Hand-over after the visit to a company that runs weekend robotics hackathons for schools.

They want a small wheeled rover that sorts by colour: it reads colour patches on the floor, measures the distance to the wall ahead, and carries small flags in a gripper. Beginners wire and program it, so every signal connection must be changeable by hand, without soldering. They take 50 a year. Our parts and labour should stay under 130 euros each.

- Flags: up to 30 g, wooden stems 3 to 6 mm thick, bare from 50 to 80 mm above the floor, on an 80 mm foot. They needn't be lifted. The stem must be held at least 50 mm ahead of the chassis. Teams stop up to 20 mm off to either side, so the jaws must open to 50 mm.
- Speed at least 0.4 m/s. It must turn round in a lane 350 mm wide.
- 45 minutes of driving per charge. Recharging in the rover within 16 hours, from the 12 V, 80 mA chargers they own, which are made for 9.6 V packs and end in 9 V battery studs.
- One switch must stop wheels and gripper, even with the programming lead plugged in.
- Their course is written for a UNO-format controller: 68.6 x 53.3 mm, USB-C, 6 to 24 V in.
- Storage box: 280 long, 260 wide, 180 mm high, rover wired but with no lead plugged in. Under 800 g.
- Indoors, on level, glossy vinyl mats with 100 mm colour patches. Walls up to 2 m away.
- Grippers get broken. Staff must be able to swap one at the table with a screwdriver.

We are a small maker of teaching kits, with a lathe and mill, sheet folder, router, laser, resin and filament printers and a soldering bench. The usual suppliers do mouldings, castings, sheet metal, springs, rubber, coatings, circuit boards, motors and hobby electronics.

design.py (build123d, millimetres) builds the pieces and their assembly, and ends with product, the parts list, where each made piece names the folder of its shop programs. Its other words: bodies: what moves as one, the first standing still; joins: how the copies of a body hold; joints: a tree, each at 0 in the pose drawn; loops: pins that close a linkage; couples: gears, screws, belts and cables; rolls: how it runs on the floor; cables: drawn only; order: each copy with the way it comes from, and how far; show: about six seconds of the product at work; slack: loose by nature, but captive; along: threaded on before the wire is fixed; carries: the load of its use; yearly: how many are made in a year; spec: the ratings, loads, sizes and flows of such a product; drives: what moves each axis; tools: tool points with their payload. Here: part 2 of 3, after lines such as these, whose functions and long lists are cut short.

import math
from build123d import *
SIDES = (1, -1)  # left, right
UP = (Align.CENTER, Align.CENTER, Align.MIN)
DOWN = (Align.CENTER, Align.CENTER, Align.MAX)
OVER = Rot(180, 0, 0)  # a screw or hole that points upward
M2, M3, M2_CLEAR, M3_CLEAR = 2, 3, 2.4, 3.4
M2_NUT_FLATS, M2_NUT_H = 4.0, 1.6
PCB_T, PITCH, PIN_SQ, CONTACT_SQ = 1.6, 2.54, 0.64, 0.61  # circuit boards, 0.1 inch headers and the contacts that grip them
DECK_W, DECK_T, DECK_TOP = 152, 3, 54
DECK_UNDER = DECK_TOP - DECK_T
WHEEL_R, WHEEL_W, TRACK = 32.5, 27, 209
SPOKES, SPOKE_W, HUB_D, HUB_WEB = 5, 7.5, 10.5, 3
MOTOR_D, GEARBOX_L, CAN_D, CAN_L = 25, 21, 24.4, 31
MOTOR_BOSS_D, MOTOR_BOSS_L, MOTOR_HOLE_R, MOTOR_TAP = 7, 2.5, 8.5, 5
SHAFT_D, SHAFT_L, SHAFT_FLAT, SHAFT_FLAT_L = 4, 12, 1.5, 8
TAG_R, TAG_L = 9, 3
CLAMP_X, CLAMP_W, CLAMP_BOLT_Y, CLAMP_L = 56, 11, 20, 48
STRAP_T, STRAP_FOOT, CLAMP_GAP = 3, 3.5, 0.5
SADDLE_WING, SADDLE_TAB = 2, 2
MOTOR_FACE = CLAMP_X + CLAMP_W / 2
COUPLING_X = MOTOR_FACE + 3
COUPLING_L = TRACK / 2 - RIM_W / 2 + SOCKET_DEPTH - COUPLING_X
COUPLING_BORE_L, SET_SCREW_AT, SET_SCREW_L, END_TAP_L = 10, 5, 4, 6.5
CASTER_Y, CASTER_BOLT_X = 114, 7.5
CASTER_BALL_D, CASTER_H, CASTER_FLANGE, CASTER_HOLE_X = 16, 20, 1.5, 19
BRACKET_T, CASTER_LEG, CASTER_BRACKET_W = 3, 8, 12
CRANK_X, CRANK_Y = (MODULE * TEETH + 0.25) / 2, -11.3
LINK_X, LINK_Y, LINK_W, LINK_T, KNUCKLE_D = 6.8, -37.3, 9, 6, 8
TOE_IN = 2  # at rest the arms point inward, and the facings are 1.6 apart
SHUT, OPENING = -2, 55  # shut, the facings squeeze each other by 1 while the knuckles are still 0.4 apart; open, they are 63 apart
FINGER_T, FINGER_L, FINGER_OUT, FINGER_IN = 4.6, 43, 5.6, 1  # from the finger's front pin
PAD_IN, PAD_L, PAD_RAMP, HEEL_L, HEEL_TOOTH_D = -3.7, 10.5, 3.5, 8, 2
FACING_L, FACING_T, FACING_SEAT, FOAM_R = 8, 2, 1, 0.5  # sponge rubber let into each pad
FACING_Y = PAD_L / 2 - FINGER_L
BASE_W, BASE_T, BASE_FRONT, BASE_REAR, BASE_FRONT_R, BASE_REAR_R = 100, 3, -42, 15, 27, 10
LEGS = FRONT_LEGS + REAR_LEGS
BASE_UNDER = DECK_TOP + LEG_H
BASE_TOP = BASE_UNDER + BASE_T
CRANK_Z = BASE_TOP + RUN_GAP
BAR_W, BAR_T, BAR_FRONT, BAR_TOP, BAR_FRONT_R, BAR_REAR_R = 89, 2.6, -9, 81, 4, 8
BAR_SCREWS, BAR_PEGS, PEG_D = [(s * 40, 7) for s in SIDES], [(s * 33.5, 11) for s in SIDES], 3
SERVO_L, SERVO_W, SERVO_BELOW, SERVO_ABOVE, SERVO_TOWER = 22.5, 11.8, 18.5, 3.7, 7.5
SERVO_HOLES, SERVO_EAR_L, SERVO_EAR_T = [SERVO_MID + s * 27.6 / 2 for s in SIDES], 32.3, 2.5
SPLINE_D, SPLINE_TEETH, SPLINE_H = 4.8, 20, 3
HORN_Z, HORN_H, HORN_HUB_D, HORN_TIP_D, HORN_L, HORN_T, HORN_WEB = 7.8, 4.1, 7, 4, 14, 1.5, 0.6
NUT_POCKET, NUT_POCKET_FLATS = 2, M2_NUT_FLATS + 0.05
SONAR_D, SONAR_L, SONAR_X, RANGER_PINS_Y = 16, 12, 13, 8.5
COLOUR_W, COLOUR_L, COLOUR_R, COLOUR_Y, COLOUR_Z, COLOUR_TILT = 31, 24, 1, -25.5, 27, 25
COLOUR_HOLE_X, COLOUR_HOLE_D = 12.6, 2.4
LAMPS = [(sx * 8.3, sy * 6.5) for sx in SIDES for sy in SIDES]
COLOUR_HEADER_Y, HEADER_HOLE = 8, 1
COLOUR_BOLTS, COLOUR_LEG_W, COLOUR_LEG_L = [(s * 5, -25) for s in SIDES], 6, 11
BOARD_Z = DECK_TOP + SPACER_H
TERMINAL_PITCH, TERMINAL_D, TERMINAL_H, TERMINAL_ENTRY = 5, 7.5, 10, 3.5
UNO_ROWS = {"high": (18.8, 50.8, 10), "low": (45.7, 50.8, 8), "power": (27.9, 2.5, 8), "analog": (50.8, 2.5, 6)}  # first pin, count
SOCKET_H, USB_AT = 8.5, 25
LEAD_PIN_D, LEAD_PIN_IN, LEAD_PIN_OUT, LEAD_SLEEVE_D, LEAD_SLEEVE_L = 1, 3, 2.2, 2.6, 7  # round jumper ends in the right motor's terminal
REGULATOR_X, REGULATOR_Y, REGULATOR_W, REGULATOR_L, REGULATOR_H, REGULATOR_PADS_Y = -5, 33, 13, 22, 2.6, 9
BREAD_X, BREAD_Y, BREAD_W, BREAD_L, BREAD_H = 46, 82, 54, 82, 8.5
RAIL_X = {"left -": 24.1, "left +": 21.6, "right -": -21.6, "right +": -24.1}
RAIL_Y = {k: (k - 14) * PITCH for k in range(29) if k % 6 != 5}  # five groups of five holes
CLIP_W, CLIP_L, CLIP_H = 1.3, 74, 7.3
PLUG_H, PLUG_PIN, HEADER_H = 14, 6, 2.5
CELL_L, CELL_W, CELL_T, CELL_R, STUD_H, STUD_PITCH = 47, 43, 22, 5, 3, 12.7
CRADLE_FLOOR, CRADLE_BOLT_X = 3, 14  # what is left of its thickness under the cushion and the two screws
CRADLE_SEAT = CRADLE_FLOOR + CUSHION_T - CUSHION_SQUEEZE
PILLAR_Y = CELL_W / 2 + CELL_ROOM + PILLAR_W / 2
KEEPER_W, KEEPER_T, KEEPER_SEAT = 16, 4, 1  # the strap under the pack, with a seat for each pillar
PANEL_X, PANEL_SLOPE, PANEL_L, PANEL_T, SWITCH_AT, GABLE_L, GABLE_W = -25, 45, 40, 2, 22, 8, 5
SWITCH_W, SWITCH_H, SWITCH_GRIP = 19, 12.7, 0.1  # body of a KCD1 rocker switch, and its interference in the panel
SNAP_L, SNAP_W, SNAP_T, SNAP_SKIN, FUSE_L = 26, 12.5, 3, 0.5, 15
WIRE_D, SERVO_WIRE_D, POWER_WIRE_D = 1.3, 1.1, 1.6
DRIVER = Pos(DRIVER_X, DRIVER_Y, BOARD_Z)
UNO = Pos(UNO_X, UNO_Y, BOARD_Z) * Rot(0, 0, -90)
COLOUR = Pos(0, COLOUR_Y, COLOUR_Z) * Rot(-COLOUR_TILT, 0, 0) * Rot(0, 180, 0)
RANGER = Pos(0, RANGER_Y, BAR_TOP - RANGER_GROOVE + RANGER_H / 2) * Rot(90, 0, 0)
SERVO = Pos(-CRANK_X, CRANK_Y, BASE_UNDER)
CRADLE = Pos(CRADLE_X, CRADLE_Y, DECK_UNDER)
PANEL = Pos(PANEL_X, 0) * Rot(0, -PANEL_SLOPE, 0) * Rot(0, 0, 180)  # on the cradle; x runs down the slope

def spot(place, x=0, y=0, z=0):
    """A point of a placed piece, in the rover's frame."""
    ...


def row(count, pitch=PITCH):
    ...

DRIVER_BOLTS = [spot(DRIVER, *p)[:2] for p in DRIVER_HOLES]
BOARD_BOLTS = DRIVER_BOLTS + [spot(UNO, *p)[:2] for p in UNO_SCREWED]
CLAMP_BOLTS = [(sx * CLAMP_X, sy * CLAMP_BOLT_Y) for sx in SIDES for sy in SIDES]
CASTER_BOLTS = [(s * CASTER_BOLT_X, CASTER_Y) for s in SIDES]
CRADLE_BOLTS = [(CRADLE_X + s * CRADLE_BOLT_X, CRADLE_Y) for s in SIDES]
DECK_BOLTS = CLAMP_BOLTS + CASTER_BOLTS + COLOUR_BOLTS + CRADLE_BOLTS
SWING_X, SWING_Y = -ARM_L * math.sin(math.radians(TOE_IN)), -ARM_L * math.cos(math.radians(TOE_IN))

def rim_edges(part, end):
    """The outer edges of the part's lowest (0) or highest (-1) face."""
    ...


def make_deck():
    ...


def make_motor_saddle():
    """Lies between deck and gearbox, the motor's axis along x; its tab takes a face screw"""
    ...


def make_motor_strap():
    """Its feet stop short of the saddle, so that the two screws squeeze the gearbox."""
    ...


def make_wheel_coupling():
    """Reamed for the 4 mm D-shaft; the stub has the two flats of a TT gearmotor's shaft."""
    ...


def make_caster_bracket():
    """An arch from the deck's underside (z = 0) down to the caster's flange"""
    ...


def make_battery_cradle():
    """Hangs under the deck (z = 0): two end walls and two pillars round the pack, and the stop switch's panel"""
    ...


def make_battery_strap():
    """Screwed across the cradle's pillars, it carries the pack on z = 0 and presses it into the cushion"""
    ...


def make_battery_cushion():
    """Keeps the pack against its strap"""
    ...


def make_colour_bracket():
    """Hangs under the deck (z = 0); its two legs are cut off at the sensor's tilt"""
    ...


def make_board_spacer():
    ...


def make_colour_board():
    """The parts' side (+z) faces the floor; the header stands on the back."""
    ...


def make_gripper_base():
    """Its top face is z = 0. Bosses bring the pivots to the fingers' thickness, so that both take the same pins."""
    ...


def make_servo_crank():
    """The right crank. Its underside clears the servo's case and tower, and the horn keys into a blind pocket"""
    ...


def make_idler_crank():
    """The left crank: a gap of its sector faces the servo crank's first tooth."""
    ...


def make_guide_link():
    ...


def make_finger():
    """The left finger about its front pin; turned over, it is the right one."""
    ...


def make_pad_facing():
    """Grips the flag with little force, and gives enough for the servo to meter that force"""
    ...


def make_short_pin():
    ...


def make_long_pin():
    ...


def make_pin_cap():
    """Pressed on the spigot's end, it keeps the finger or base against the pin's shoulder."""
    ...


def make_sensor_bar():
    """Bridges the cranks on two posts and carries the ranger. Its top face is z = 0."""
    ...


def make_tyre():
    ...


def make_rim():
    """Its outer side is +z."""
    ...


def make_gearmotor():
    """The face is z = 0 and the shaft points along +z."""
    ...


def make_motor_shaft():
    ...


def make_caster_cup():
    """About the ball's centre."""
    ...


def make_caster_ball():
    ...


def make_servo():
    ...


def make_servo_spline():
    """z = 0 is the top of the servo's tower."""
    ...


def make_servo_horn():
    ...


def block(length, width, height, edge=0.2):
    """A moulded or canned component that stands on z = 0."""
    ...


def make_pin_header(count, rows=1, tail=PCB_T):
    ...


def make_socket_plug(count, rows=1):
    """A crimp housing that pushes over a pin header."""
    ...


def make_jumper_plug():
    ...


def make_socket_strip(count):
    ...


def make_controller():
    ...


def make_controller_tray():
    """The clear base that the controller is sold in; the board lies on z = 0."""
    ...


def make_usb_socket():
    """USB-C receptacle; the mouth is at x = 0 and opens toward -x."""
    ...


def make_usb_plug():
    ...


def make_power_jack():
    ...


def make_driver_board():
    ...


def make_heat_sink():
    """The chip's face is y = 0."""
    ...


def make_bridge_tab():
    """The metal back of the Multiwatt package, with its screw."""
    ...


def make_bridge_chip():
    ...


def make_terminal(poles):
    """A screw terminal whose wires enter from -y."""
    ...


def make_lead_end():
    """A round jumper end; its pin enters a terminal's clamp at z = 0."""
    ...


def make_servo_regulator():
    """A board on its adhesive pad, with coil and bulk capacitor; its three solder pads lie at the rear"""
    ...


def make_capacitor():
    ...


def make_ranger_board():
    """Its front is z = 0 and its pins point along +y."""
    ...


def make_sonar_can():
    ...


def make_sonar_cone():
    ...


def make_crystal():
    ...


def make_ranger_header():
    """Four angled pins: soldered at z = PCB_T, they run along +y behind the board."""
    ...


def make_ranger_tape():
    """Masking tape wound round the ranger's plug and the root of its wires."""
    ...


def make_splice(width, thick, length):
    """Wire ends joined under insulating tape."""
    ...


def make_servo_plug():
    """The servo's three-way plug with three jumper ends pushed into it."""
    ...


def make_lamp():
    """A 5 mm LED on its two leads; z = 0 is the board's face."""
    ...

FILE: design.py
def make_breadboard():
    rails = [(x, y) for x in RAIL_X.values() for y in RAIL_Y.values()]
    field = [(s * (1.5 + k) * PITCH, y) for s in SIDES for k in range(5) for y in row(30)]
    with BuildPart() as board:
        Box(BREAD_W, BREAD_L, BREAD_H, align=UP)
        with Locations(*[(x, -BREAD_L / 2) for x in row(2, BREAD_W - 10)]):  # dovetail pegs
            Box(3.5, 2.4, BREAD_H - 2.5, align=UP)
        with Locations(*[(x, BREAD_L / 2) for x in row(2, BREAD_W - 10)]):  # and their slots
            Box(3.5, 2.4, BREAD_H - 2.5, align=UP, mode=Mode.SUBTRACT)
        with BuildSketch(Plane.XY.offset(BREAD_H)):
            Rectangle(2.6, BREAD_L)
        extrude(amount=-2.5, mode=Mode.SUBTRACT)
        with BuildSketch(Plane.XY.offset(BREAD_H)):
            with GridLocations(BREAD_W - 19, 0, 2, 1):  # seams of the rail strips
                Rectangle(0.4, BREAD_L)
            with Locations(*rails, *field):
                Rectangle(1.1, 1.1)
        extrude(amount=CLIP_H - BREAD_H, mode=Mode.SUBTRACT)
        with Locations(*[(x, 0, 0) for x in RAIL_X.values()]):
            Box(CLIP_W, CLIP_L, CLIP_H, align=UP, mode=Mode.SUBTRACT)
    return board.part


def make_rail_clip():
    """The strip under a supply rail, with a contact for each hole."""
    with BuildPart() as clip:
        Box(CLIP_W, CLIP_L, CLIP_H, align=UP)
        with Locations(*[(0, y, 1) for y in RAIL_Y.values()]):
            Box(CONTACT_SQ, CONTACT_SQ, CLIP_H, align=UP, mode=Mode.SUBTRACT)
    return clip.part


def make_battery():
    """Its terminal face is z = 0."""
    with BuildPart() as battery:
        with BuildSketch():
            RectangleRounded(CELL_W, CELL_T, CELL_R)
        extrude(amount=-CELL_L)
        with GridLocations(STUD_PITCH, 0, 2, 1):
            Cylinder(2.9, STUD_H, align=UP)
    return battery.part


def make_snap_cover():
    """The studs stand on z = 0 and the leads leave toward +x."""
    with BuildPart() as cover:
        with BuildSketch():
            RectangleRounded(SNAP_L, SNAP_W, 4.5)
            Rectangle(SNAP_L / 2 + 2, 6, align=(Align.MIN, Align.CENTER))
        extrude(amount=-SNAP_T)
        fillet(rim_edges(cover, 0), 0.8)
        with Locations((-STUD_PITCH / 2 - 1, 0, -SNAP_SKIN)):
            Box(SNAP_L, 4.6, SNAP_T - 2 * SNAP_SKIN, align=(Align.MIN, Align.CENTER, Align.MAX), mode=Mode.SUBTRACT)
        with GridLocations(STUD_PITCH, 0, 2, 1):
            Cylinder(2, SNAP_SKIN + 0.1, align=DOWN, mode=Mode.SUBTRACT)
    return cover.part


def make_snap_stud():
    with BuildPart() as stud:
        Cylinder(4.2, 0.5, align=UP)
        Cylinder(2.02, SNAP_SKIN + 0.1, align=DOWN)
        Cylinder(3.6, STUD_H, align=UP)
        with Locations((0, 0, STUD_H)):
            Hole(2.88, STUD_H - 0.5)
            chamfer(stud.edges().filter_by(GeomType.CIRCLE).group_by(Axis.Z)[-1].sort_by(SortBy.RADIUS)[-1], 0.4)
        with Locations((0, 0, STUD_H)), PolarLocations(3.2, 4, 45):  # slits between its sprung leaves
            Box(2, 0.7, STUD_H - 1, align=DOWN, mode=Mode.SUBTRACT)
    return stud.part


def make_rocker_switch():
    with BuildPart() as switch:
        Box(SWITCH_W, SWITCH_H, 11, align=DOWN)
        Box(21, 15, 2, align=UP)
        with BuildSketch(Plane.XZ):
            Polygon((-8.3, 2), (8.3, 2), (8.3, 5), (-8.3, 3), align=None)
        extrude(amount=5, both=True)
        with GridLocations(7, 0, 2, 1):
            Box(0.8, 4.8, 17, align=DOWN)
    return switch.part


def make_fuse():
    """A resettable fuse with its two leads bent apart along z; the lower one ends in a foot that lies on the switch's tab."""
    with BuildPart() as fuse:
        Cylinder(4.5, 2.6, rotation=(0, 90, 0))
        Box(0.6, 0.6, FUSE_L)
        with Locations((-0.3, 0, -FUSE_L / 2)):
            Box(4.8, 0.6, 0.6, align=(Align.MIN, Align.CENTER, Align.MIN))
    return fuse.part


# ---------------------------------------------------------------- Bought: screws and nuts


def make_pan_screw(d, length, head_d, head_h, point=0.2):
    """The head bears on z = 0 and has a cross recess."""
    with BuildPart() as screw:
        Cylinder(head_d / 2, head_h, align=UP)
        fillet(rim_edges(screw, -1), head_h / 2)
        Cylinder(d / 2, length, align=DOWN)
        chamfer(rim_edges(screw, 0), point)
        with Locations((0, 0, head_h)):
            for turn in (0, 90):
                Box(head_d / 2, d / 4, head_h / 2, rotation=(0, 0, turn), align=DOWN, mode=Mode.SUBTRACT)
    return screw.part


def make_set_screw():
    with BuildPart() as screw:
        Cylinder(M3 / 2, SET_SCREW_L, align=DOWN)
        chamfer(rim_edges(screw, 0), 0.35)
        with BuildSketch():
            RegularPolygon(1.5 / 2, 6, major_radius=False)
        extrude(amount=-1.2, mode=Mode.SUBTRACT)
    return screw.part


def make_nut(d, flats, height):
    with BuildPart() as nut:
        with BuildSketch():
            RegularPolygon(flats / 2, 6, major_radius=False)
            Circle(d / 2, mode=Mode.SUBTRACT)
        extrude(amount=height)
    return nut.part


# ---------------------------------------------------------------- Places

AXLE = {s: Pos(0, 0, WHEEL_R) * Rot(0, 0, 90 - 90 * s) for s in SIDES}  # +x points outward
OUTWARD = Plane.ZY.rotated((0, 0, 180)).location  # z outward, x up


def on_axle(side, x):
    return AXLE[side] * Pos(x, 0, 0) * OUTWARD


def on_shaft(side, x):
    """Its flat and the set screw face the floor."""
    return on_axle(side, x) * Rot(0, 0, 180)


def swung(side, x, y, z):
    return Pos(side * x, y, z) * Rot(0, 0, -side * TOE_IN)


PIVOTS = {
    "servo": (-CRANK_X, CRANK_Y), "idler": (CRANK_X, CRANK_Y),
    "left arm": (CRANK_X + SWING_X, CRANK_Y + SWING_Y), "right arm": (-CRANK_X - SWING_X, CRANK_Y + SWING_Y),
    "left root": (LINK_X, LINK_Y), "right root": (-LINK_X, LINK_Y),
    "left tip": (LINK_X + SWING_X, LINK_Y + SWING_Y), "right tip": (-LINK_X - SWING_X, LINK_Y + SWING_Y),
}
LONG_PINS, SHORT_PINS = ["idler", "left arm", "right arm"], ["left root", "right root", "left tip", "right tip"]
FINGERS = [Pos(*PIVOTS["left tip"], BASE_TOP - FINGER_T / 2), Pos(*PIVOTS["right tip"], BASE_TOP - FINGER_T / 2) * Rot(0, 180, 0)]
FACINGS = [place * Pos(PAD_IN + FACING_SEAT, FACING_Y) * Rot(0, -90, 0) * Rot(0, 0, 90) for place in FINGERS]
HORN = swung(-1, CRANK_X, CRANK_Y, BASE_UNDER + HORN_Z)

ON_DRIVER, ON_UNO = DRIVER * Pos(0, 0, PCB_T), UNO * Pos(0, 0, PCB_T)
SINK = ON_DRIVER * Pos(0, 10.5)
SUPPLY_TERMINAL = ON_DRIVER * Pos(-7.9, -17.5)
MOTOR_TERMINAL = {s: ON_DRIVER * Pos(s * 17.7, -7) * Rot(0, 0, s * 90) for s in SIDES}
MOTOR_POLES = {s: [MOTOR_TERMINAL[s] * Pos(x, 2 - TERMINAL_D / 2, TERMINAL_ENTRY) * Rot(90, 0, 0) for x in row(2, TERMINAL_PITCH)] for s in SIDES}
DRIVER_HEADER = ON_DRIVER * Pos(7.7, -18.5)
USB = ON_UNO * Pos(-1, USB_AT, 1.6)
STRIP = {name: ON_UNO * Pos(x + (count - 1) * PITCH / 2, y) for name, (x, y, count) in UNO_ROWS.items()}
RANGER_HEADER = RANGER * Pos(0, RANGER_PINS_Y, -PCB_T)
RANGER_PLUG = RANGER_HEADER * Pos(0, 2 - PIN_SQ / 2, -HEADER_H - PIN_SQ / 2) * Rot(-90, 0, 0)
COLOUR_HEADER = COLOUR * Pos(0, COLOUR_HEADER_Y) * OVER
BREADBOARD = Pos(BREAD_X, BREAD_Y, DECK_TOP)
BATTERY = CRADLE * Pos(CELL_L / 2, 0, -CRADLE_SEAT - CELL_T / 2) * Plane.YZ.location
KEEPER = CRADLE * Pos(0, 0, -CRADLE_SEAT - CELL_T)
SWITCH = CRADLE * PANEL * Pos(SWITCH_AT, 0) * Rot(0, 0, 90)
FUSE = SWITCH * Pos(3.9 + FUSE_L / 2, -2, -16) * Rot(0, 90, 0) * Rot(0, 0, 90)
REGULATOR = Pos(REGULATOR_X, REGULATOR_Y, DECK_TOP)
SNAPS = [BATTERY * Pos(0, 0, STUD_H + 0.5) * Rot(0, 180, 0), Pos(60, 33.5, 63.5) * Rot(0, 0, 155) * Rot(0, -25, 0) * Rot(-20, 0, 0)]
SERVO_PLUG = Pos(61, 54, 108) * Rot(0, -20, 0)
SUPPLY_SPLICE = Pos(-12, 28, 88) * Rot(0, -12, 0)
SNAP_FUSE = Pos(22, 63, 116) * Rot(0, -20, 0)
SUPPLY_SPLICE_L, SNAP_FUSE_L = 15, 19
CONTROLLER_DIODE = Pos(-15, 39, 88) * Rot(0, -12, 0)  # in the VIN lead, cathode up
SENSE_RESISTOR = Pos(47, 86, 92) * Rot(0, -30, 0)  # in the lead to A3
SLEEVE_D, SLEEVE_L = 3.5, 12  # shrink sleeve over an axial diode or resistor

# Jumper ends: the breadboard's rail and hole, or the controller's row and pin
RAIL_PLUGS = {
    "servo -": ("left -", 4), "sense": ("left +", 7), "servo +": ("left +", 8), "regulator +": ("left +", 16), "colour -": ("left -", 18),
    "driver -": ("left -", 22), "link - left": ("left -", 27), "feed +": ("right +", 19), "ranger +": ("right +", 20), "ranger -": ("right -", 21),
    "feed -": ("right -", 22), "snap -": ("right -", 24), "colour +": ("right +", 25), "link - right": ("right -", 26),
}
UNO_PLUGS = {
    "D12": ("high", 5), "D11": ("high", 6), "D10": ("high", 7), "D9": ("high", 8), "D8": ("high", 9),
    "D7": ("low", 0), "D6": ("low", 1), "D5": ("low", 2), "D4": ("low", 3), "D3": ("low", 4), "D2": ("low", 5),
    "5V": ("power", 4), "GND": ("power", 5), "VIN": ("power", 7), "A0": ("analog", 0), "A1": ("analog", 1), "A2": ("analog", 2), "A3": ("analog", 3),
}
PLUGS = {name: BREADBOARD * Pos(RAIL_X[rail], RAIL_Y[k], BREAD_H) for name, (rail, k) in RAIL_PLUGS.items()}
PLUGS |= {name: STRIP[strip] * Pos(row(UNO_ROWS[strip][2])[k], 0, SOCKET_H) * Rot(0, 0, 90) for name, (strip, k) in UNO_PLUGS.items()}

if __name__ == "__main__":
    saddle, strap, coupling, spacer = make_motor_saddle(), make_motor_strap(), make_wheel_coupling(), make_board_spacer()
    link, finger, short_pin, long_pin, cap = make_guide_link(), make_finger(), make_short_pin(), make_long_pin(), make_pin_cap()
    tyre, rim, gearmotor, shaft = make_tyre(), make_rim(), make_gearmotor(), make_motor_shaft()
    strip_8, terminal_2, capacitor, diode = make_socket_strip(8), make_terminal(2), make_capacitor(), block(4.3, 2.6, 2.2)
    can, cone, lamp, jumper, snap_cover, snap_stud = make_sonar_can(), make_sonar_cone(), make_lamp(), make_jumper_plug(), make_snap_cover(), make_snap_stud()
    rail_clip, pad_facing, lead_end, sleeve = make_rail_clip(), make_pad_facing(), make_lead_end(), make_splice(SLEEVE_D, SLEEVE_D, SLEEVE_L)
    m2 = {length: make_pan_screw(M2, length, 4, 1.6) for length in (5, 8, 10, 12)}
    m3 = {length: make_pan_screw(M3, length, 5.6, 2.4) for length in (6, 12)}
    tapping_22, tapping_29 = make_pan_screw(2.2, 9.5, 4.2, 1.8, 0.8), make_pan_screw(2.9, 13, 5.5, 2.4, 1.1)
    set_screw, m2_nut, m3_nut = make_set_screw(), make_nut(M2, M2_NUT_FLATS, M2_NUT_H), make_nut(M3, 5.5, 2.4)
    assembly = Compound(children=[
        Pos(0, 0, DECK_UNDER) * make_deck(),  # Deck-1
        *[AXLE[s] * Pos(CLAMP_X, 0, 0) * saddle for s in SIDES],  # Motor saddle
        *[AXLE[s] * Pos(CLAMP_X, 0, 0) * strap for s in SIDES],  # Motor strap
        *[on_axle(s, MOTOR_FACE) * gearmotor for s in SIDES],  # Gearmotor
        *[on_shaft(s, MOTOR_FACE) * shaft for s in SIDES],  # Motor shaft
        *[on_shaft(s, COUPLING_X) * coupling for s in SIDES],  # Wheel coupling
        *[on_axle(s, TRACK / 2) * rim for s in SIDES],  # Rim
        *[on_axle(s, TRACK / 2) * tyre for s in SIDES],  # Tyre
        Pos(0, CASTER_Y, DECK_UNDER) * make_caster_bracket(),  # Caster bracket-1
        Pos(0, CASTER_Y, CASTER_BALL_D / 2) * make_caster_cup(),  # Caster cup-1
        Pos(0, CASTER_Y, CASTER_BALL_D / 2) * make_caster_ball(),  # Caster ball-1
        Pos(0, 0, BASE_TOP) * make_gripper_base(),  # Gripper base-1
        SERVO * make_servo(),  # Servo-1
        swung(-1, CRANK_X, CRANK_Y, BASE_UNDER + SERVO_TOWER) * make_servo_spline(),  # Servo spline-1
        HORN * make_servo_horn(),  # Servo horn-1
        swung(-1, CRANK_X, CRANK_Y, CRANK_Z) * make_servo_crank(),  # Servo crank-1
        swung(1, CRANK_X, CRANK_Y, CRANK_Z) * make_idler_crank(),  # Idler crank-1
        *[swung(s, LINK_X, LINK_Y, CRANK_Z) * link for s in SIDES],  # Guide link
        *[place * finger for place in FINGERS],  # Finger
        *[place * pad_facing for place in FACINGS],  # Pad facing
        *[Pos(*PIVOTS[p], BASE_TOP) * long_pin for p in LONG_PINS],  # Long pin
        *[Pos(*PIVOTS[p], BASE_TOP) * short_pin for p in SHORT_PINS],  # Short pin
        *[Pos(*PIVOTS[p], BASE_TOP - FINGER_T) * cap for p in LONG_PINS + SHORT_PINS],  # Pin cap
        Pos(0, 0, BAR_TOP) * make_sensor_bar(),  # Sensor bar-1
        RANGER * make_ranger_board(),  # Ranger board-1
        *[RANGER * Pos(s * SONAR_X, 0) * can for s in SIDES],  # Sonar can
        *[RANGER * Pos(s * SONAR_X, 0) * cone for s in SIDES],  # Sonar cone
        RANGER * Pos(0, -6) * make_crystal(),  # Ranger crystal-1
        RANGER_HEADER * make_ranger_header(),  # Ranger header-1
        RANGER_PLUG * make_socket_plug(4),  # Ranger plug-1
        RANGER_PLUG * make_ranger_tape(),  # Ranger tape-1
        Pos(0, COLOUR_Y, DECK_UNDER) * make_colour_bracket(),  # Colour bracket-1
        COLOUR * make_colour_board(),  # Colour board-1
        *[COLOUR * Pos(x, y, PCB_T) * lamp for x, y in LAMPS],  # Lamp
        COLOUR_HEADER * make_pin_header(4, 2, PCB_T + 1),  # Colour header-1
        COLOUR_HEADER * Pos(0, 0, HEADER_H) * make_socket_plug(4, 2),  # Colour plug-1
        *[Pos(x, y, DECK_TOP) * spacer for x, y in DRIVER_BOLTS],  # Board spacer
        DRIVER * make_driver_board(),  # Driver board-1
        SINK * make_heat_sink(),  # Heat sink-1
        SINK * make_bridge_tab(),  # Bridge tab-1
        SINK * make_bridge_chip(),  # Bridge chip-1
        SUPPLY_TERMINAL * make_terminal(3),  # Supply terminal-1
        *[MOTOR_TERMINAL[s] * terminal_2 for s in SIDES],  # Motor terminal
        *[ON_DRIVER * Pos(x, y) * capacitor for x, y in ((-9, 0), (9, -10))],  # Driver capacitor
        *[ON_DRIVER * Pos(s * 17.7, 7 + y) * diode for s in SIDES for y in row(4, 3.4)],  # Driver diode
        ON_DRIVER * Pos(2, -1) * block(6.5, 6, 2.3),  # Driver regulator-1
        ON_DRIVER * Pos(-9, -7) * block(2, 1.25, 0.9),  # Driver lamp-1
        DRIVER_HEADER * make_pin_header(6, 1, 0),  # Driver header-1
        DRIVER_HEADER * Pos(0, 0, HEADER_H) * make_socket_plug(6),  # Driver plug-1
        *[pole * lead_end for pole in MOTOR_POLES[-1]],  # Motor lead end
        REGULATOR * make_servo_regulator(),  # Servo regulator-1
        UNO * make_controller_tray(),  # Controller tray-1
        UNO * make_controller(),  # Controller board-1
        STRIP["high"] * make_socket_strip(10),  # Socket strip 10-1
        *[STRIP[name] * strip_8 for name in ("low", "power")],  # Socket strip 8
        STRIP["analog"] * make_socket_strip(6),  # Socket strip 6-1
        ON_UNO * Pos(48, 37) * block(10, 10, 1.4),  # Processor-1
        ON_UNO * Pos(19, 36) * block(15, 15, 2.4),  # Radio module-1
        ON_UNO * Pos(-2, 8) * make_power_jack(),  # Power jack-1
        USB * make_usb_socket(),  # USB socket-1
        USB * make_usb_plug(),  # USB plug-1
        BREADBOARD * make_breadboard(),  # Breadboard-1
        *[BREADBOARD * Pos(x, 0) * rail_clip for x in RAIL_X.values()],  # Rail clip
        *[place * jumper for place in PLUGS.values()],  # Jumper plug
        SERVO_PLUG * make_servo_plug(),  # Servo plug-1
        SUPPLY_SPLICE * make_splice(12, 7, SUPPLY_SPLICE_L),  # Supply splice-1
        SNAP_FUSE * make_splice(7, 3.5, SNAP_FUSE_L),  # Snap fuse-1
        CONTROLLER_DIODE * sleeve,  # Controller diode-1
        SENSE_RESISTOR * sleeve,  # Sense resistor-1
        CRADLE * make_battery_cradle(),  # Battery cradle-1
        CRADLE * Pos(0, 0, -CRADLE_FLOOR) * OVER * make_battery_cushion(),  # Battery cushion-1
        BATTERY * make_battery(),  # Battery-1
        KEEPER * make_battery_strap(),  # Battery strap-1
        *[place * snap_cover for place in SNAPS],  # Snap cover
        *[place * Pos(x, 0) * snap_stud for place in SNAPS for x in row(2, STUD_PITCH)],  # Snap stud
        SWITCH * make_rocker_switch(),  # Stop switch-1
        FUSE * make_fuse(),  # Fuse-1
        *[Pos(x, y, DECK_UNDER - SADDLE_WING - CLAMP_GAP - STRAP_FOOT) * OVER * m2[12] for x, y in CLAMP_BOLTS],  # Clamp screw
        *[Pos(x, y, DECK_UNDER - BRACKET_T) * OVER * m2[10] for x, y in CASTER_BOLTS + COLOUR_BOLTS],  # Bracket screw
        *[Pos(x, y, DECK_UNDER - CRADLE_FLOOR) * OVER * m2[8] for x, y in CRADLE_BOLTS],  # Cradle screw
        *[Pos(x, y, DECK_TOP) * m2_nut for x, y in DECK_BOLTS],  # Deck nut
        *[on_axle(s, MOTOR_FACE + SADDLE_TAB) * Pos(MOTOR_HOLE_R, 0) * m3[6] for s in SIDES],  # Motor screw
        *[on_shaft(s, COUPLING_X + SET_SCREW_AT) * Pos(SHAFT_FLAT + SET_SCREW_L, 0) * Rot(0, 90, 0) * set_screw for s in SIDES],  # Set screw
        *[on_axle(s, COUPLING_X + COUPLING_L + HUB_WEB) * m2[8] for s in SIDES],  # Wheel screw
        *[Pos(s * CASTER_HOLE_X, CASTER_Y, CASTER_H - CASTER_FLANGE) * OVER * tapping_29 for s in SIDES],  # Caster screw
        *[Pos(x, y, DECK_UNDER) * OVER * tapping_29 for x, y in LEGS],  # Leg screw
        *[Pos(x, y, BASE_UNDER) * OVER * tapping_29 for x, y in BAR_SCREWS],  # Bar screw
        *[SERVO * Pos(x, 0, -SERVO_EAR_T) * OVER * m2[5] for x in SERVO_HOLES],  # Servo screw
        *[SERVO * Pos(x, 0, BASE_T - NUT_POCKET) * m2_nut for x in SERVO_HOLES],  # Servo nut
        HORN * Pos(0, 0, SERVO_TOWER + SPLINE_H + HORN_WEB - HORN_Z) * make_pan_screw(M2, 4, 4, 0.7),  # Horn screw-1
        *[KEEPER * Pos(0, s * PILLAR_Y, -KEEPER_T) * OVER * tapping_29 for s in SIDES],  # Strap screw
        *[COLOUR * Pos(s * COLOUR_HOLE_X, 0, PCB_T) * tapping_22 for s in SIDES],  # Colour screw
        *[Pos(x, y, BOARD_Z + PCB_T) * m3[12] for x, y in BOARD_BOLTS],  # Board screw
        *[Pos(x, y, DECK_UNDER) * OVER * m3_nut for x, y in BOARD_BOLTS],  # Board nut
    ])


# ---------------------------------------------------------------- Product


def copies(name, *numbers):
    """The copies of those numbers, or all up to one number."""
    return [f"{name}-{k}" for k in (numbers if len(numbers) > 1 else range(1, numbers[0] + 1))]


def printed(folder, material="PLA"):
    return {"folder": folder, "material": material, "finish": "#1d1b1c plastic"}


def turned(folder):
    return {"folder": folder, "material": "acetal (POM)", "finish": "#1d1b1c plastic"}


def cut_sponge(folder):
    return {"folder": folder, "material": "foam", "finish": "black rubber"}


def bought(name, finish, material, grams, **more):
    return {"bought": name, "finish": finish, "material": material, "grams": grams, **more}


def tapped(d, pitch, start, end, male=False):
    return {"male": male, "d": d, "pitch": pitch, "from": start, "to": end}


GEARMOTOR = "25GA-370 DC gear motor 6 V 35:1 150 rpm, stall 1.5 A"
WHEEL = "hobby wheel 65 x 27 with rubber tyre"
CASTER = "flanged steel ball castor, 16 mm ball"
MICRO_SERVO = "SG90 micro servo 5 V, stall 0.65 A"
RANGER_UNIT = "HC-SR04 ultrasonic sensor module 5 V 15 mA"
DRIVER_UNIT = "L298N dual H-bridge motor driver module 5 to 35 V 2 A"
UNO_UNIT = "UNO-format microcontroller board with USB-C, 5 V, VIN 6 to 24 V"
BREADBOARD_UNIT = "solderless breadboard, 400 points, self-adhesive"
SNAP_UNIT = "9 V battery snap with 22 AWG leads"
BLACK, METAL = "black plastic", "stainless steel"

PIECES = {
    "Deck": {"folder": "deck", "material": "plywood", "finish": "maple"},
    "Motor saddle": printed("motor_saddle", "PETG"), "Motor strap": printed("motor_strap", "PETG"),
    "Wheel coupling": {"folder": "wheel_coupling", "material": "aluminium 6061-T6", "finish": "black anodised"},
    "Caster bracket": printed("caster_bracket"), "Battery cradle": printed("battery_cradle", "PETG"),
    "Colour bracket": printed("colour_bracket"), "Board spacer": printed("board_spacer", "PETG"),
    "Gripper base": printed("gripper_base"), "Sensor bar": printed("sensor_bar"),
    "Servo crank": printed("servo_crank"), "Idler crank": printed("idler_crank"),
    "Guide link": printed("guide_link"), "Finger": printed("finger"),
    "Long pin": turned("long_pin"), "Short pin": turned("short_pin"), "Pin cap": turned("pin_cap"),
    "Pad facing": cut_sponge("pad_facing"), "Battery cushion": cut_sponge("battery_cushion"), "Battery strap": printed("battery_strap", "PETG"),
    "Colour board": {"folder": "colour_board", "material": "FR4", "finish": BLACK},
    "Gearmotor": bought(GEARMOTOR, "zinc steel", "steel", 85, threads=[tapped(M3, 0.5, [s * MOTOR_HOLE_R, 0, 0], [s * MOTOR_HOLE_R, 0, -MOTOR_TAP]) for s in SIDES]),
    "Motor shaft": bought(GEARMOTOR, METAL, "steel", 3),
    "Rim": bought(WHEEL, "#e8b40c plastic", "ABS", 13), "Tyre": bought(WHEEL, "black rubber", "rubber", 20),
    "Caster cup": bought(CASTER, "zinc steel", "steel", 18), "Caster ball": bought(CASTER, "chrome", "steel", 17),
    "Servo": bought(MICRO_SERVO, "#1c39bb plastic", "ABS", 8.5),
    "Servo spline": bought(MICRO_SERVO, "white plastic", "acetal (POM)", 0.5, threads=[tapped(M2, 0.4, [0, 0, SPLINE_H], [0, 0, SPLINE_H - 5])]),
    "Servo horn": bought("SG90 single-arm horn, 20-tooth spline", "white plastic", "PA6", 0.3),
    "Horn screw": bought("wafer-head screw M2 x 4", "zinc steel", "steel", 0.2, threads=[tapped(M2, 0.4, [0, 0, 0], [0, 0, -4], male=True)]),
    "Ranger board": bought(RANGER_UNIT, "#143a63 plastic", "FR4", 3.5), "Sonar can": bought(RANGER_UNIT, "aluminium", "aluminium", 1.5),
    "Sonar cone": bought(RANGER_UNIT, "#2b2523 plastic", "ABS", 0.7), "Ranger crystal": bought(RANGER_UNIT, METAL, "steel", 0.4),
    "Ranger header": bought(RANGER_UNIT, METAL, "brass", 0.3),
    "Ranger plug": bought("crimp housing 1 x 4, 2.54 mm", BLACK, "brass", 0.5),
    "Ranger tape": bought("masking tape, wound", "#a9ad4a paint", "card", 0.3),
    "Lamp": bought("white LED 5 mm, 3 V 20 mA", "clear", "acrylic", 0.3),
    "Colour header": bought("pin header 2 x 4, 2.54 mm", BLACK, "brass", 0.5),
    "Colour plug": bought("crimp housing 2 x 4, 2.54 mm", BLACK, "brass", 1),
    "Driver board": bought(DRIVER_UNIT, "#c4202a plastic", "FR4", 6), "Heat sink": bought(DRIVER_UNIT, "black paint", "aluminium", 8),
    "Bridge tab": bought(DRIVER_UNIT, METAL, "copper", 4), "Bridge chip": bought(DRIVER_UNIT, BLACK, "bakelite", 1.5),

    "Supply terminal": bought(DRIVER_UNIT, "#1f74d0 plastic", "PA6", 2), "Motor terminal": bought(DRIVER_UNIT, "#1f74d0 plastic", "PA6", 1.4),
    "Driver capacitor": bought(DRIVER_UNIT, "aluminium", "aluminium", 0.8), "Driver diode": bought(DRIVER_UNIT, BLACK, "bakelite", 0.1),
    "Driver regulator": bought(DRIVER_UNIT, BLACK, "bakelite", 0.3), "Driver header": bought(DRIVER_UNIT, BLACK, "brass", 0.4),
    "Driver lamp": bought(DRIVER_UNIT, "#ff2040 plastic", "acrylic", 0.004),
    "Driver plug": bought("crimp housing 1 x 6, 2.54 mm", BLACK, "brass", 0.8),
    "Motor lead end": bought("round jumper wire end, male", BLACK, "brass", 0.15),
    "Servo regulator": bought("step-down regulator module, 6 to 24 V in, 5 V 2 A out, with 220 uF, self-adhesive", "#10507a plastic", "FR4", 3),
    "Controller tray": bought(UNO_UNIT, "clear", "PC", 3.5),
    "Controller board": bought(UNO_UNIT, "#10507a plastic", "FR4", 14), "Socket strip 10": bought(UNO_UNIT, BLACK, "PBT-GF30", 1),
    "Socket strip 8": bought(UNO_UNIT, BLACK, "PBT-GF30", 0.8), "Socket strip 6": bought(UNO_UNIT, BLACK, "PBT-GF30", 0.6),
    "Processor": bought(UNO_UNIT, BLACK, "bakelite", 0.4), "Radio module": bought(UNO_UNIT, METAL, "steel", 1.5),
    "Power jack": bought(UNO_UNIT, BLACK, "PBT-GF30", 1.5), "USB socket": bought(UNO_UNIT, METAL, "steel", 0.8),
    "USB plug": bought("USB-C lead, 5 V 1.5 A", "white plastic", "PVC", 4),
    "Breadboard": bought(BREADBOARD_UNIT, "#ece8da plastic", "ABS", 32), "Rail clip": bought(BREADBOARD_UNIT, METAL, "phosphor bronze", 1),
    "Jumper plug": bought("jumper wire end, male, 2.54 mm", BLACK, "brass", 0.2),
    "Servo plug": bought("servo plug 1 x 3 with jumper ends", BLACK, "brass", 1),
    "Supply splice": bought("taped splice, three cores", "#2a2627 plastic", "copper", 1),
    "Snap fuse": bought("in-line resettable fuse 0.3 A 16 V and blocking diode 1N4001 in a shrink sleeve", BLACK, "copper", 0.8),
    "Controller diode": bought("in-line Schottky diode 1N5819, 40 V 1 A, in a shrink sleeve", BLACK, "copper", 0.4),
    "Sense resistor": bought("in-line resistor 10 kohm 0.25 W in a shrink sleeve", BLACK, "copper", 0.3),
    "Battery": bought("NiMH battery pack 9.6 V 800 mAh, 8 x AAA, welded and sleeved, with snap terminals", "#25282c plastic", "steel", 102),
    "Snap cover": bought(SNAP_UNIT, BLACK, "PVC", 1), "Snap stud": bought(SNAP_UNIT, "chrome", "brass", 0.4),
    "Stop switch": {"bought": "SWITCH rocker"}, "Fuse": bought("resettable fuse 1.35 A 16 V", "#d9a521 plastic", "bakelite", 0.4),
    "Clamp screw": {"bought": "ISO7045 M2x12"}, "Bracket screw": {"bought": "ISO7045 M2x10"}, "Cradle screw": {"bought": "ISO7045 M2x8"},
    "Wheel screw": {"bought": "ISO7045 M2x8"}, "Servo screw": {"bought": "ISO7045 M2x5"}, "Motor screw": {"bought": "ISO7045 M3x6"},
    "Board screw": {"bought": "ISO7045 M3x12"}, "Set screw": {"bought": "ISO4026 M3x4"},
    "Caster screw": {"bought": "TAPPING 2.9x13"}, "Leg screw": {"bought": "TAPPING 2.9x13"}, "Bar screw": {"bought": "TAPPING 2.9x13"},
    "Colour screw": {"bought": "TAPPING 2.2x9.5"}, "Strap screw": {"bought": "TAPPING 2.9x13"},
    "Deck nut": {"bought": "ISO4032 M2"}, "Servo nut": {"bought": "ISO4032 M2"}, "Board nut": {"bought": "ISO4032 M3"},
}


def lead(colour, start, points, end, d=WIRE_D):
    """A wire from one terminal through the points to another; a terminal's +z is the way that the wire leaves it."""
    stops = [start.position, *map(Vector, points), end.position]
    ways = [start.z_axis.direction, *[((b - a).normalized() + (c - b).normalized()) for a, b, c in zip(stops, stops[1:], stops[2:])], -end.z_axis.direction]
    through = [["frame", [round(v, 2) for v in stop], [round(v, 3) for v in way.normalized()]] for stop, way in zip(stops, ways)]
    return {"d": d, "finish": f"{colour} plastic", "through": through}


def beside(points, k, step):
    """The way of the k-th core of a ribbon."""
    return [Vector(p) + Vector(step) * k for p in points]


def terminal_at(point, way):
    return Plane(origin=point, z_dir=way).location


TOP = {name: place * Pos(0, 0, PLUG_H) for name, place in PLUGS.items()}
COLOUR_PINS = [COLOUR_HEADER * Pos(x, y, HEADER_H + PLUG_H) for y in row(2) for x in row(4)]
DRIVER_PINS = [DRIVER_HEADER * Pos(x, 0, HEADER_H + PLUG_H) for x in row(6)]
DRIVER_INPUTS = ["D3", "D2", "D4", "D5", "D7", "D6"]  # ENA, IN1 to IN4, ENB: both enables are on PWM pins
RANGER_PINS = [RANGER_PLUG * Pos(x, 0, PLUG_H) for x in row(4)]
SERVO_PINS = [SERVO_PLUG * Pos(x, 0, 2 * PLUG_H) for x in row(3)]
SUPPLY_POLES = [SUPPLY_TERMINAL * Pos(x, 2 - TERMINAL_D / 2, TERMINAL_ENTRY) * Rot(90, 0, 0) for x in row(3, TERMINAL_PITCH)]
LEAD_ENDS = [pole * Pos(0, 0, LEAD_PIN_OUT + LEAD_SLEEVE_L) for pole in MOTOR_POLES[-1]]
REGULATOR_IN, REGULATOR_GROUND, REGULATOR_OUT = [REGULATOR * Pos(x, REGULATOR_PADS_Y, REGULATOR_H) for x in row(3, 4)]
MOTOR_TAGS = {s: [terminal_at((s * (MOTOR_FACE - GEARBOX_L - CAN_L - 2), 1.25, WHEEL_R + up * TAG_R), (0, 1, 0)) for up in SIDES] for s in SIDES}
SNAP_LEADS = [[place * Pos(x, y, -SNAP_T / 2) * Rot(0, 90, 0) for x, y in zip(row(2, STUD_PITCH), row(2, 2))] for place in SNAPS]
SNAP_MOUTHS = [[spot(place, SNAP_L / 2 + 3, y, -SNAP_T / 2) for y in row(2, 2)] for place in SNAPS]
SPLICE_IN = [SUPPLY_SPLICE * Pos(x, 0) * OVER for x in row(4, 2.6)]
SPLICE_OUT = [SUPPLY_SPLICE * Pos(x, 0, SUPPLY_SPLICE_L) for x in row(3, 3)]
RED, DARK, WHITE, GREY, BROWN, ORANGE, YELLOW, PURPLE = "#c2232a", "#171516", "#f0eee8", "#8d9094", "#6b3f26", "#e8722a", "#e9c23a", "#7b4a7e"

SERVO_WAY = [(-9, -11.5, 52), (-3, -14, 58), (10, -19, 58), (30, -19, 56.5), (44, -8, 56.5), (63, 6, 56.5), (73, 20, 60), (78, 37, 68), (77, 48, 80), (70, 53, 94)]
RIBBON_WAY = [(0, -9.5, 50), (2, -3, 58), (8, 20, 57), (13, 42, 57), (14, 61, 63), (17, 76, 77), (15, 85, 91), (5, 91, 99), (-10, 95, 97)]
SIDE_WAY = [(5, -9, 50), (13, -6, 57), (28, -3, 57), (41, -3, 57), (48, 9, 58), (49, 24, 68), (46, 34, 82)]
DRIVER_WAY = [(-40, 26, 90), (-43, 44, 103), (-38, 56, 116), (-28, 65, 121), (-21, 74, 108)]

# Rails
#   9.6 V, 3 A: the one pack > resettable fuse (holds 1.35 A, trips at 2.7 A) > stop switch > splice > motor driver, servo regulator and, by a diode, the controller's VIN.
#     The diode keeps the USB lead from feeding the drives back through VIN, so the switch cuts all three, with or without that lead.
#     Pack, fuse and leads have 0.4 ohm.
#     Both motors at rest or stalled: (9.6 - 2.9 V in the bridge) / (0.4 + 2 ohm) = 2.8 A, so 1.4 A a motor, and 1.6 A on a fresh charge.
#     The driver's terminal then keeps 8.5 V (7.8 V near empty), over the 7 V that its own logic regulator needs; its 5 V pole is an output, and stays free.
#     Running at 0.3 A a motor, 80% duty gives them 6 V. The whole rover then draws 0.85 A, for about 55 minutes on a charge.
#   5 V, 2 A, for the servo alone: servo regulator > the breadboard's left plus rail. A3 reads this rail, so the program halts when the switch is off.
#     A resistor in that lead keeps the rail from feeding the controller through A3.
#   5 V, 0.15 A, for the logic: VIN or the USB lead > controller > the breadboard's right plus rail > both sensors.
#   Charging, 12 V 80 mA overnight, with the pack in place: charger > the loose snap on the deck > its fuse and diode > the pack's side of the switch.
#     The diode keeps the bare studs dead.
#   Ground: the breadboard's minus rails and the splice join pack, driver, regulator, controller, sensors and servo.
# Loads
#   Right motor, stall 1.5 A: driver OUT1 and OUT2, way from D2 and D4, speed from D3. Left motor: OUT3 and OUT4, way from D5 and D7, speed from D6.
#   Servo, 0.2 A while it carries, stall 0.65 A: its own rail, pulses from A2, by its three-core lead.
#   Ranger, 15 mA: logic rail, trigger A0, echo A1. Colour sensor, 30 mA: logic rail, S0 to S3 from D9 to D12, output to D8.
#   There are no brakes, encoders or fans, and no wire crosses a joint.
CABLES = [
    # Pack, fuse and switch to the splice; the leads pass in front of the pack, which comes out straight down
    lead(RED, SNAP_LEADS[0][0], [SNAP_MOUTHS[0][0], (-18, 59, 31), (-28, 51.5, 29), (-50, 50.5, 26), (-68, 53, 23), (-75.5, 61, 22)], FUSE * Pos(0, 0, FUSE_L / 2), POWER_WIRE_D),
    lead(RED, SWITCH * Pos(-3.5, 2.4, -15) * Rot(0, 0, -45) * Rot(-90, 0, 0),
         [(-71.3, 81, 28), (-71.5, 66, 28), (-67, 54, 30), (-50, 48, 33), (-28, 46, 36), (-18, 46, 44), (-17, 46, 57), (-15, 36, 72)], SPLICE_IN[1], POWER_WIRE_D),
    lead(DARK, SNAP_LEADS[0][1], [SNAP_MOUTHS[0][1], (-14.5, 57, 37), (-16, 49.5, 46), (-17, 48.5, 58), (-12, 38, 73)], SPLICE_IN[2], POWER_WIRE_D),
    # Splice to the servo regulator and its rail, to the controller and to the driver
    lead(RED, SPLICE_IN[1], [(-11, 31, 78), (-9.5, 40, 68)], REGULATOR_IN),
    lead(DARK, SPLICE_IN[2], [(-8, 31, 78), (-5.5, 40, 68)], REGULATOR_GROUND),
    lead(RED, REGULATOR_OUT, [(-0.5, 46, 67), (4, 60, 79), (13, 69, 90), (25, 73, 97), (44, 76, 97), (61, 84, 90)], TOP["regulator +"]),
    lead(RED, SPLICE_IN[1], [(-13, 33.5, 82)], CONTROLLER_DIODE * OVER),
    lead(RED, CONTROLLER_DIODE * Pos(0, 0, SLEEVE_L), [(-20, 41, 115), (-26, 54, 133), (-43, 76, 124), (-61, 85, 102)], TOP["VIN"]),
    lead(RED, SPLICE_OUT[2], [(-20, 28, 114), (-31, 26, 120), (-41, 20, 106), (-54, 12, 78), (-60, 10.5, 68)], SUPPLY_POLES[0], POWER_WIRE_D),
    lead(DARK, SPLICE_OUT[1], [(-22, 27, 110), (-34, 24, 112), (-43, 19, 100), (-52, 13, 79), (-55.4, 11, 68)], SUPPLY_POLES[1], POWER_WIRE_D),
    lead(DARK, SPLICE_IN[3], [(-6, 34, 77), (-4, 50, 73), (2, 62, 81), (11, 70, 92), (24, 75, 99), (44, 78, 99), (62, 90, 91)], TOP["driver -"]),
    # Motors
    lead(RED, MOTOR_TAGS[1][0], [(4, 16, 42), (-10, 34, 41), (-16.5, 40, 48), (-17, 40, 55), (-20.5, 38, 61.5)], MOTOR_POLES[1][1]),
    lead(DARK, MOTOR_TAGS[1][1], [(4, 18, 27), (-11, 34, 37), (-16.5, 37.5, 48), (-17, 37.5, 55), (-20, 33.5, 61.5)], MOTOR_POLES[1][0]),
    lead(DARK, MOTOR_TAGS[-1][0], [(-12, 17, 41), (-30, 28, 41), (-68, 29, 42), (-82, 29, 47), (-85, 30.5, 57)], LEAD_ENDS[1]),
    lead(DARK, MOTOR_TAGS[-1][1], [(-11, 20, 26), (-19, 39, 35), (-17, 43, 48), (-17, 43, 57), (-17, 33, 73)], SPLICE_IN[0]),
    lead(DARK, SPLICE_OUT[0], [(-25, 30, 109), (-40, 32, 107), (-61, 32, 100), (-82, 30, 99), (-94, 33, 102), (-95, 40, 98), (-84, 39, 83), (-84, 37, 69)], LEAD_ENDS[0]),
    *[lead(DARK, DRIVER_PINS[k], beside(DRIVER_WAY, k - 2.5, (1.2, 1.8, 1.8 * (-1) ** k)), TOP[pin]) for k, pin in enumerate(DRIVER_INPUTS)],
    # Servo
    *[lead(colour, terminal_at(spot(SERVO, SERVO_W / 2, -1.2 * k, 4 - SERVO_BELOW), (1, 0, 0)), beside(SERVO_WAY, k, (0.6, -0.9, -0.5)), SERVO_PLUG * Pos(k * PITCH, 0) * OVER, SERVO_WIRE_D)
      for k, colour in ((-1, BROWN), (0, RED), (1, ORANGE))],
    lead(DARK, SERVO_PINS[0], [(49, 50, 141), (56, 45, 139), (60, 47, 120), (63, 53, 97)], TOP["servo -"]),
    lead(RED, SERVO_PINS[1], [(47, 58, 142), (46, 66, 137), (50, 67, 115), (63, 67, 92)], TOP["servo +"]),
    lead(GREY, SERVO_PINS[2], [(46, 54, 144), (30, 56, 148), (10, 61, 148), (-7, 63, 143), (-34, 63, 128), (-58, 69, 107)], TOP["A2"]),
    # Colour sensor
    *[lead(colour, COLOUR_PINS[4 + k], beside(RIBBON_WAY, 1.5 - k, (1.3, -0.5, 0.3)), TOP[f"D{9 + k}"]) for k, colour in enumerate((YELLOW, ORANGE, RED, BROWN))],
    lead(GREY, COLOUR_PINS[0], [*SIDE_WAY, (41, 45, 93), (36, 62, 101), (29, 86, 101), (23, 106, 91)], TOP["colour +"]),
    lead(PURPLE, COLOUR_PINS[1], [*beside(SIDE_WAY, 1, (0.8, -1.2, 0)), (42, 43, 93), (44, 56, 100), (52, 72, 102), (65, 86, 94)], TOP["colour -"]),
    lead(WHITE, COLOUR_PINS[2], [*beside(SIDE_WAY, -1, (0.8, -1.2, 0)), (38, 44, 88), (29, 53, 95), (18, 61, 100), (2, 73, 101), (-13, 85, 96)], TOP["D8"]),
    # Ranger: with its pins up they run ground, echo, trigger, 5 V toward +x
    lead(BROWN, RANGER_PINS[2], [(1.3, 15.4, 127), (8, 22, 144), (9, 40, 153), (10, 57, 151), (-2, 69, 143), (-25, 73, 134), (-55, 79, 112)], TOP["A0"]),
    lead(WHITE, RANGER_PINS[1], [(-1.3, 15.4, 127), (7, 23, 144), (14, 38, 152), (16, 54, 150), (4, 64, 144), (-12, 66, 145), (-33, 70, 139), (-56, 75, 120)], TOP["A1"]),
    lead(DARK, RANGER_PINS[0], [(-3.8, 15.4, 127), (4, 24, 145), (11, 38, 157), (13, 53, 156), (17, 71, 141), (24, 90, 112)], TOP["ranger -"]),
    lead(RED, RANGER_PINS[3], [(3.8, 15.4, 127), (10, 22, 141), (13, 40, 147), (13, 62, 141), (16, 82, 124), (21, 95, 98)], TOP["ranger +"]),
    # Logic rail, sense lead and ground link
    lead(RED, TOP["5V"], [(-57, 93, 104), (-25, 94, 113), (9, 95, 102)], TOP["feed +"]),
    lead(DARK, TOP["GND"], [(-58, 92, 106), (-36, 96, 116), (-10, 100, 108), (15, 102, 94)], TOP["feed -"]),
    lead(BROWN, TOP["sense"], [(67, 70, 86), (56, 81, 86)], SENSE_RESISTOR * OVER),
    lead(BROWN, SENSE_RESISTOR * Pos(0, 0, SLEEVE_L), [(30, 81, 114), (8, 72, 127), (-24, 64, 136), (-56, 66, 110)], TOP["A3"]),
    lead(DARK, TOP["link - left"], [(67, 115, 98), (56, 115, 113), (42, 114, 115), (29, 113, 101)], TOP["link - right"]),
    # Charging snap
    lead(DARK, SNAP_LEADS[1][0], [SNAP_MOUTHS[1][0], (37, 48, 77), (34, 57, 83), (42, 72, 84), (35, 96, 87)], TOP["snap -"]),
    lead(RED, SNAP_LEADS[1][1], [SNAP_MOUTHS[1][1], (36, 43, 76), (31, 49, 85), (27, 57, 99)], SNAP_FUSE * OVER),
    lead(RED, SNAP_FUSE * Pos(0, 0, SNAP_FUSE_L), [(8, 64, 141), (-3, 61, 134), (-11, 56, 105), (-16, 52, 72), (-17, 51.2, 54), (-20, 50.5, 43),
                                                    (-32, 47, 31), (-55, 46, 26), (-67, 52, 19), (-70, 66, 18), (-70.5, 77, 20)], SWITCH * Pos(3.5, 0, -17) * Rot(0, 135, 0)),
    # USB lead, on its way to the computer
    lead(WHITE, USB * Pos(-32, 0) * Rot(0, -90, 0), [(-43, 195, 60), (-38, 226, 56)], terminal_at((-35, 259, 50), (-0.1, -1, 0.2)), 3.5),
]

ABOVE, BELOW = [0, 0, 1], [0, 0, -1]


def put(names, way, travel=30):
    return {"put": names if isinstance(names, list) else [names], "from": list(way), "travel": travel}


def facing(place):
    return [round(v, 4) for v in place.z_axis.direction]


def capped(*numbers):
    return put([f"Pin cap-{k}" for k in numbers], BELOW, 15)


def drive_steps(k, side):
    out = [side, 0, 0]
    return [
        {"group": f"motor {k}", "steps": [
            {"put": [f"Motor saddle-{k}"]}, put([f"Gearmotor-{k}", f"Motor shaft-{k}"], [-side, 0, 0], 40), put(f"Motor screw-{k}", out, 15),
        ]},
        put(f"@motor {k}", BELOW, 40), put(f"Motor strap-{k}", BELOW, 40),
        put(copies("Clamp screw", 2 * k - 1, 2 * k), BELOW), put(copies("Deck nut", 2 * k - 1, 2 * k), ABOVE, 6),
    ]


def wheel_steps(k, side):
    out = [side, 0, 0]
    return [put(f"Wheel coupling-{k}", out), put(f"Set screw-{k}", BELOW, 6), put([f"Rim-{k}", f"Tyre-{k}"], out, 40), put(f"Wheel screw-{k}", out)]


RANGER_PARTS = ["Ranger board-1", *copies("Sonar can", 2), *copies("Sonar cone", 2), "Ranger crystal-1", "Ranger header-1"]
DRIVER_PARTS = ["Driver board-1", "Heat sink-1", "Bridge tab-1", "Bridge chip-1", "Supply terminal-1", *copies("Motor terminal", 2),
                *copies("Driver capacitor", 2), *copies("Driver diode", 8), "Driver regulator-1", "Driver lamp-1", "Driver header-1"]
UNO_PARTS = ["Controller board-1", "Socket strip 10-1", *copies("Socket strip 8", 2), "Socket strip 6-1", "Processor-1", "Radio module-1", "Power jack-1", "USB socket-1"]
STRIP_COPY = {"high": "Socket strip 10-1", "low": "Socket strip 8-1", "power": "Socket strip 8-2", "analog": "Socket strip 6-1"}
PIN_SEATS = {"Long pin-1": "Gripper base-1", "Long pin-2": "Finger-1", "Long pin-3": "Finger-2",
             "Short pin-1": "Gripper base-1", "Short pin-2": "Gripper base-1", "Short pin-3": "Finger-1", "Short pin-4": "Finger-2"}
PLUG_SEATS = [f"Rail clip-{list(RAIL_X).index(rail) + 1}" for rail, _ in RAIL_PLUGS.values()] + [STRIP_COPY[strip] for strip, _ in UNO_PLUGS.values()]

# All machine screws, nuts and set screws go on with medium thread lock; the tapping screws lock in the plastic that they form
ORDER = [
    {"put": ["Deck-1"]},
    put(["Caster bracket-1", "Colour bracket-1", "Battery cradle-1"], BELOW, 40),
    put(copies("Bracket screw", 4) + copies("Cradle screw", 2), BELOW, 40),
    put(copies("Deck nut", 5, 6, 7, 8, 9, 10), ABOVE, 6),
    {"group": "gripper", "steps": [
        {"put": ["Gripper base-1"]},
        put(copies("Servo nut", 2), ABOVE, 6), put(["Servo-1", "Servo spline-1"], BELOW), put(copies("Servo screw", 2), BELOW),
        put("Servo horn-1", ABOVE), put("Horn screw-1", ABOVE),
        put("Servo crank-1", ABOVE), put("Idler crank-1", ABOVE), put("Long pin-1", ABOVE), capped(1),
        put(copies("Guide link", 2), ABOVE), put(copies("Short pin", 2), ABOVE), capped(4, 5),
        *[{"group": f"finger {k}", "steps": [{"put": [f"Finger-{k}"]}, put(f"Pad facing-{k}", facing(place), 10)]} for k, place in enumerate(FACINGS, 1)],
        put("@finger 1", BELOW), put("@finger 2", BELOW), put(copies("Long pin", 2, 3) + copies("Short pin", 3, 4), ABOVE), capped(2, 3, 6, 7),
        put("Sensor bar-1", ABOVE), put(copies("Bar screw", 2), BELOW),
        put(RANGER_PARTS, ABOVE),
    ]},
    *drive_steps(1, 1), *drive_steps(2, -1),
    put("@gripper", ABOVE, 40), put(copies("Leg screw", 4), BELOW),
    put(copies("Board spacer", 4), ABOVE, 10),
    put(["Controller tray-1", *UNO_PARTS], ABOVE, 40), put(copies("Board screw", 5, 6, 7), ABOVE), put(copies("Board nut", 5, 6, 7), BELOW, 5),
    put(DRIVER_PARTS, ABOVE, 60), put(copies("Board screw", 4), ABOVE, 50), put(copies("Board nut", 4), BELOW, 5),
    {"group": "colour sensor", "steps": [
        {"put": ["Colour board-1"]}, put(copies("Lamp", 4), facing(COLOUR), 10),
        put("Colour header-1", facing(COLOUR_HEADER), 10), put("Colour plug-1", facing(COLOUR_HEADER), 15),
    ]},
    put("@colour sensor", facing(COLOUR), 40), put(copies("Colour screw", 2), facing(COLOUR), 20),
    *wheel_steps(1, 1), *wheel_steps(2, -1),
    put("Stop switch-1", facing(SWITCH)), put("Fuse-1", BELOW), put("Battery cushion-1", BELOW),
    {"group": "battery", "steps": [{"put": ["Battery-1"]}, put(["Snap cover-1", *copies("Snap stud", 2)], [1, 0, 0], 10)]},
    put("@battery", BELOW), put("Battery strap-1", BELOW, 15), put(copies("Strap screw", 2), BELOW, 15),
    put(["Caster cup-1", "Caster ball-1"], BELOW), put(copies("Caster screw", 2), BELOW),
    put(["Breadboard-1", *copies("Rail clip", 4)], ABOVE), put("Servo regulator-1", ABOVE, 50), put(copies("Motor lead end", 2), [-1, 0, 0], 10),
    put(["Ranger plug-1", "Driver plug-1"], ABOVE), put("Ranger tape-1", ABOVE, 35),
    *[put(plug, ABOVE, 20) for plug in copies("Jumper plug", len(PLUGS))],
    put(["Servo plug-1", "Supply splice-1", "Snap fuse-1", "Controller diode-1", "Sense resistor-1"], ABOVE, 40),
    put(["Snap cover-2", *copies("Snap stud", 3, 4)], ABOVE),
    put("USB plug-1", [0, 1, 0]),
]


def hinge(name, on, moves, pivot, way, **more):
    return {"name": name, "type": "hinge", "on": on, "moves": moves, "at": [*PIVOTS[pivot], CRANK_Z], "axis": [0, 0, way], **more}


RUN = 150
# The facings hold three times the flag's weight with 0.55 N each: 41 N mm at the servo, and 17 more for the pivots while it closes, within its rated 60.
# They give about 0.5 mm at that force, so the program sets it by shutting the jaws a little past the stem's width, and never holds the servo stalled.
# The play of pins, horn and teeth lets the pads yield 1.5 mm in all, of which the last of the range takes up 1: the jaws grip from 1 mm thick.
PAYLOAD, HOLD, FACING_FRICTION = 0.03, 3, 0.8  # kg; times its weight; sponge rubber on wood or card
PAD_FORCE = HOLD * PAYLOAD * 9.81 / (2 * FACING_FRICTION)
SERVO_RATED, SERVO_STALL = 0.06, 0.18  # N m

product = {
    "name": "Colour-sorting rover with gripper",
    "yearly": 50,
    "pieces": PIECES,
    "bodies": {
        "frame": ["Deck-1"],
        **{f"{side} wheel": [f"{name}-{k}" for name in ("Motor shaft", "Wheel coupling", "Set screw", "Rim", "Tyre", "Wheel screw")] for k, side in ((1, "left"), (2, "right"))},
        "caster ball": ["Caster ball-1"],
        "servo crank": ["Servo spline-1", "Servo horn-1", "Horn screw-1", "Servo crank-1"],
        "idler crank": ["Idler crank-1"],
        "left link": ["Guide link-1"], "right link": ["Guide link-2"],
        "left finger": ["Finger-1", "Pad facing-1", "Long pin-2", "Short pin-3", *copies("Pin cap", 2, 6)],
        "right finger": ["Finger-2", "Pad facing-2", "Long pin-3", "Short pin-4", *copies("Pin cap", 3, 7)],
    },
    "joins": [
        ["Ranger board-1", "Sensor bar-1", "glue"],  # hot-melt, which lets go when warmed
        *[[pin, seat, "press"] for pin, seat in PIN_SEATS.items()],
        *[[f"Pin cap-{k}", pin, "press"] for k, pin in enumerate(PIN_SEATS, 1)],
        # These stick by their own adhesive
        ["Breadboard-1", "Deck-1", "glue"], ["Servo regulator-1", "Deck-1", "glue"], ["Ranger tape-1", "Ranger plug-1", "glue"],
        ["Pad facing-1", "Finger-1", "glue"], ["Pad facing-2", "Finger-2", "glue"], ["Battery cushion-1", "Battery cradle-1", "glue"],
        ["Ranger plug-1", "Ranger header-1", "press"], ["Driver plug-1", "Driver header-1", "press"], ["Colour plug-1", "Colour header-1", "press"],
        *[[part, "Colour board-1", "solder"] for part in [*copies("Lamp", 4), "Colour header-1"]],
        *[[part, "Controller board-1", "solder"] for part in UNO_PARTS[1:]],
        *[[f"Jumper plug-{k + 1}", seat, "press"] for k, seat in enumerate(PLUG_SEATS)],
        ["USB plug-1", "USB socket-1", "press"],
        *[[stud, "Battery-1", "press"] for stud in copies("Snap stud", 2)],
        *[[f"Snap stud-{k + 1}", f"Snap cover-{k // 2 + 1}", "crimp"] for k in range(4)],
        ["Stop switch-1", "Battery cradle-1", "press"],  # its two sprung ears also catch behind the panel
        ["Fuse-1", "Stop switch-1", "solder"],
    ],
    "joints": [
        *[{"name": f"{name} wheel", "type": "hinge", "on": "frame", "moves": f"{name} wheel", "at": [s * MOTOR_FACE, 0, WHEEL_R], "axis": [1, 0, 0]} for s, name in zip(SIDES, ("left", "right"))],
        {"name": "caster", "type": "ball", "on": "frame", "moves": "caster ball", "at": [0, CASTER_Y, CASTER_BALL_D / 2], "axis": [0, 0, 1], "slack": True},
        hinge("grip", "frame", "servo crank", "servo", -1, range=[SHUT, OPENING]),
        hinge("idler", "frame", "idler crank", "idler", 1),
        hinge("left finger", "idler crank", "left finger", "left arm", 1), hinge("right finger", "servo crank", "right finger", "right arm", -1),
        hinge("left link", "frame", "left link", "left root", 1), hinge("right link", "frame", "right link", "right root", -1),
    ],
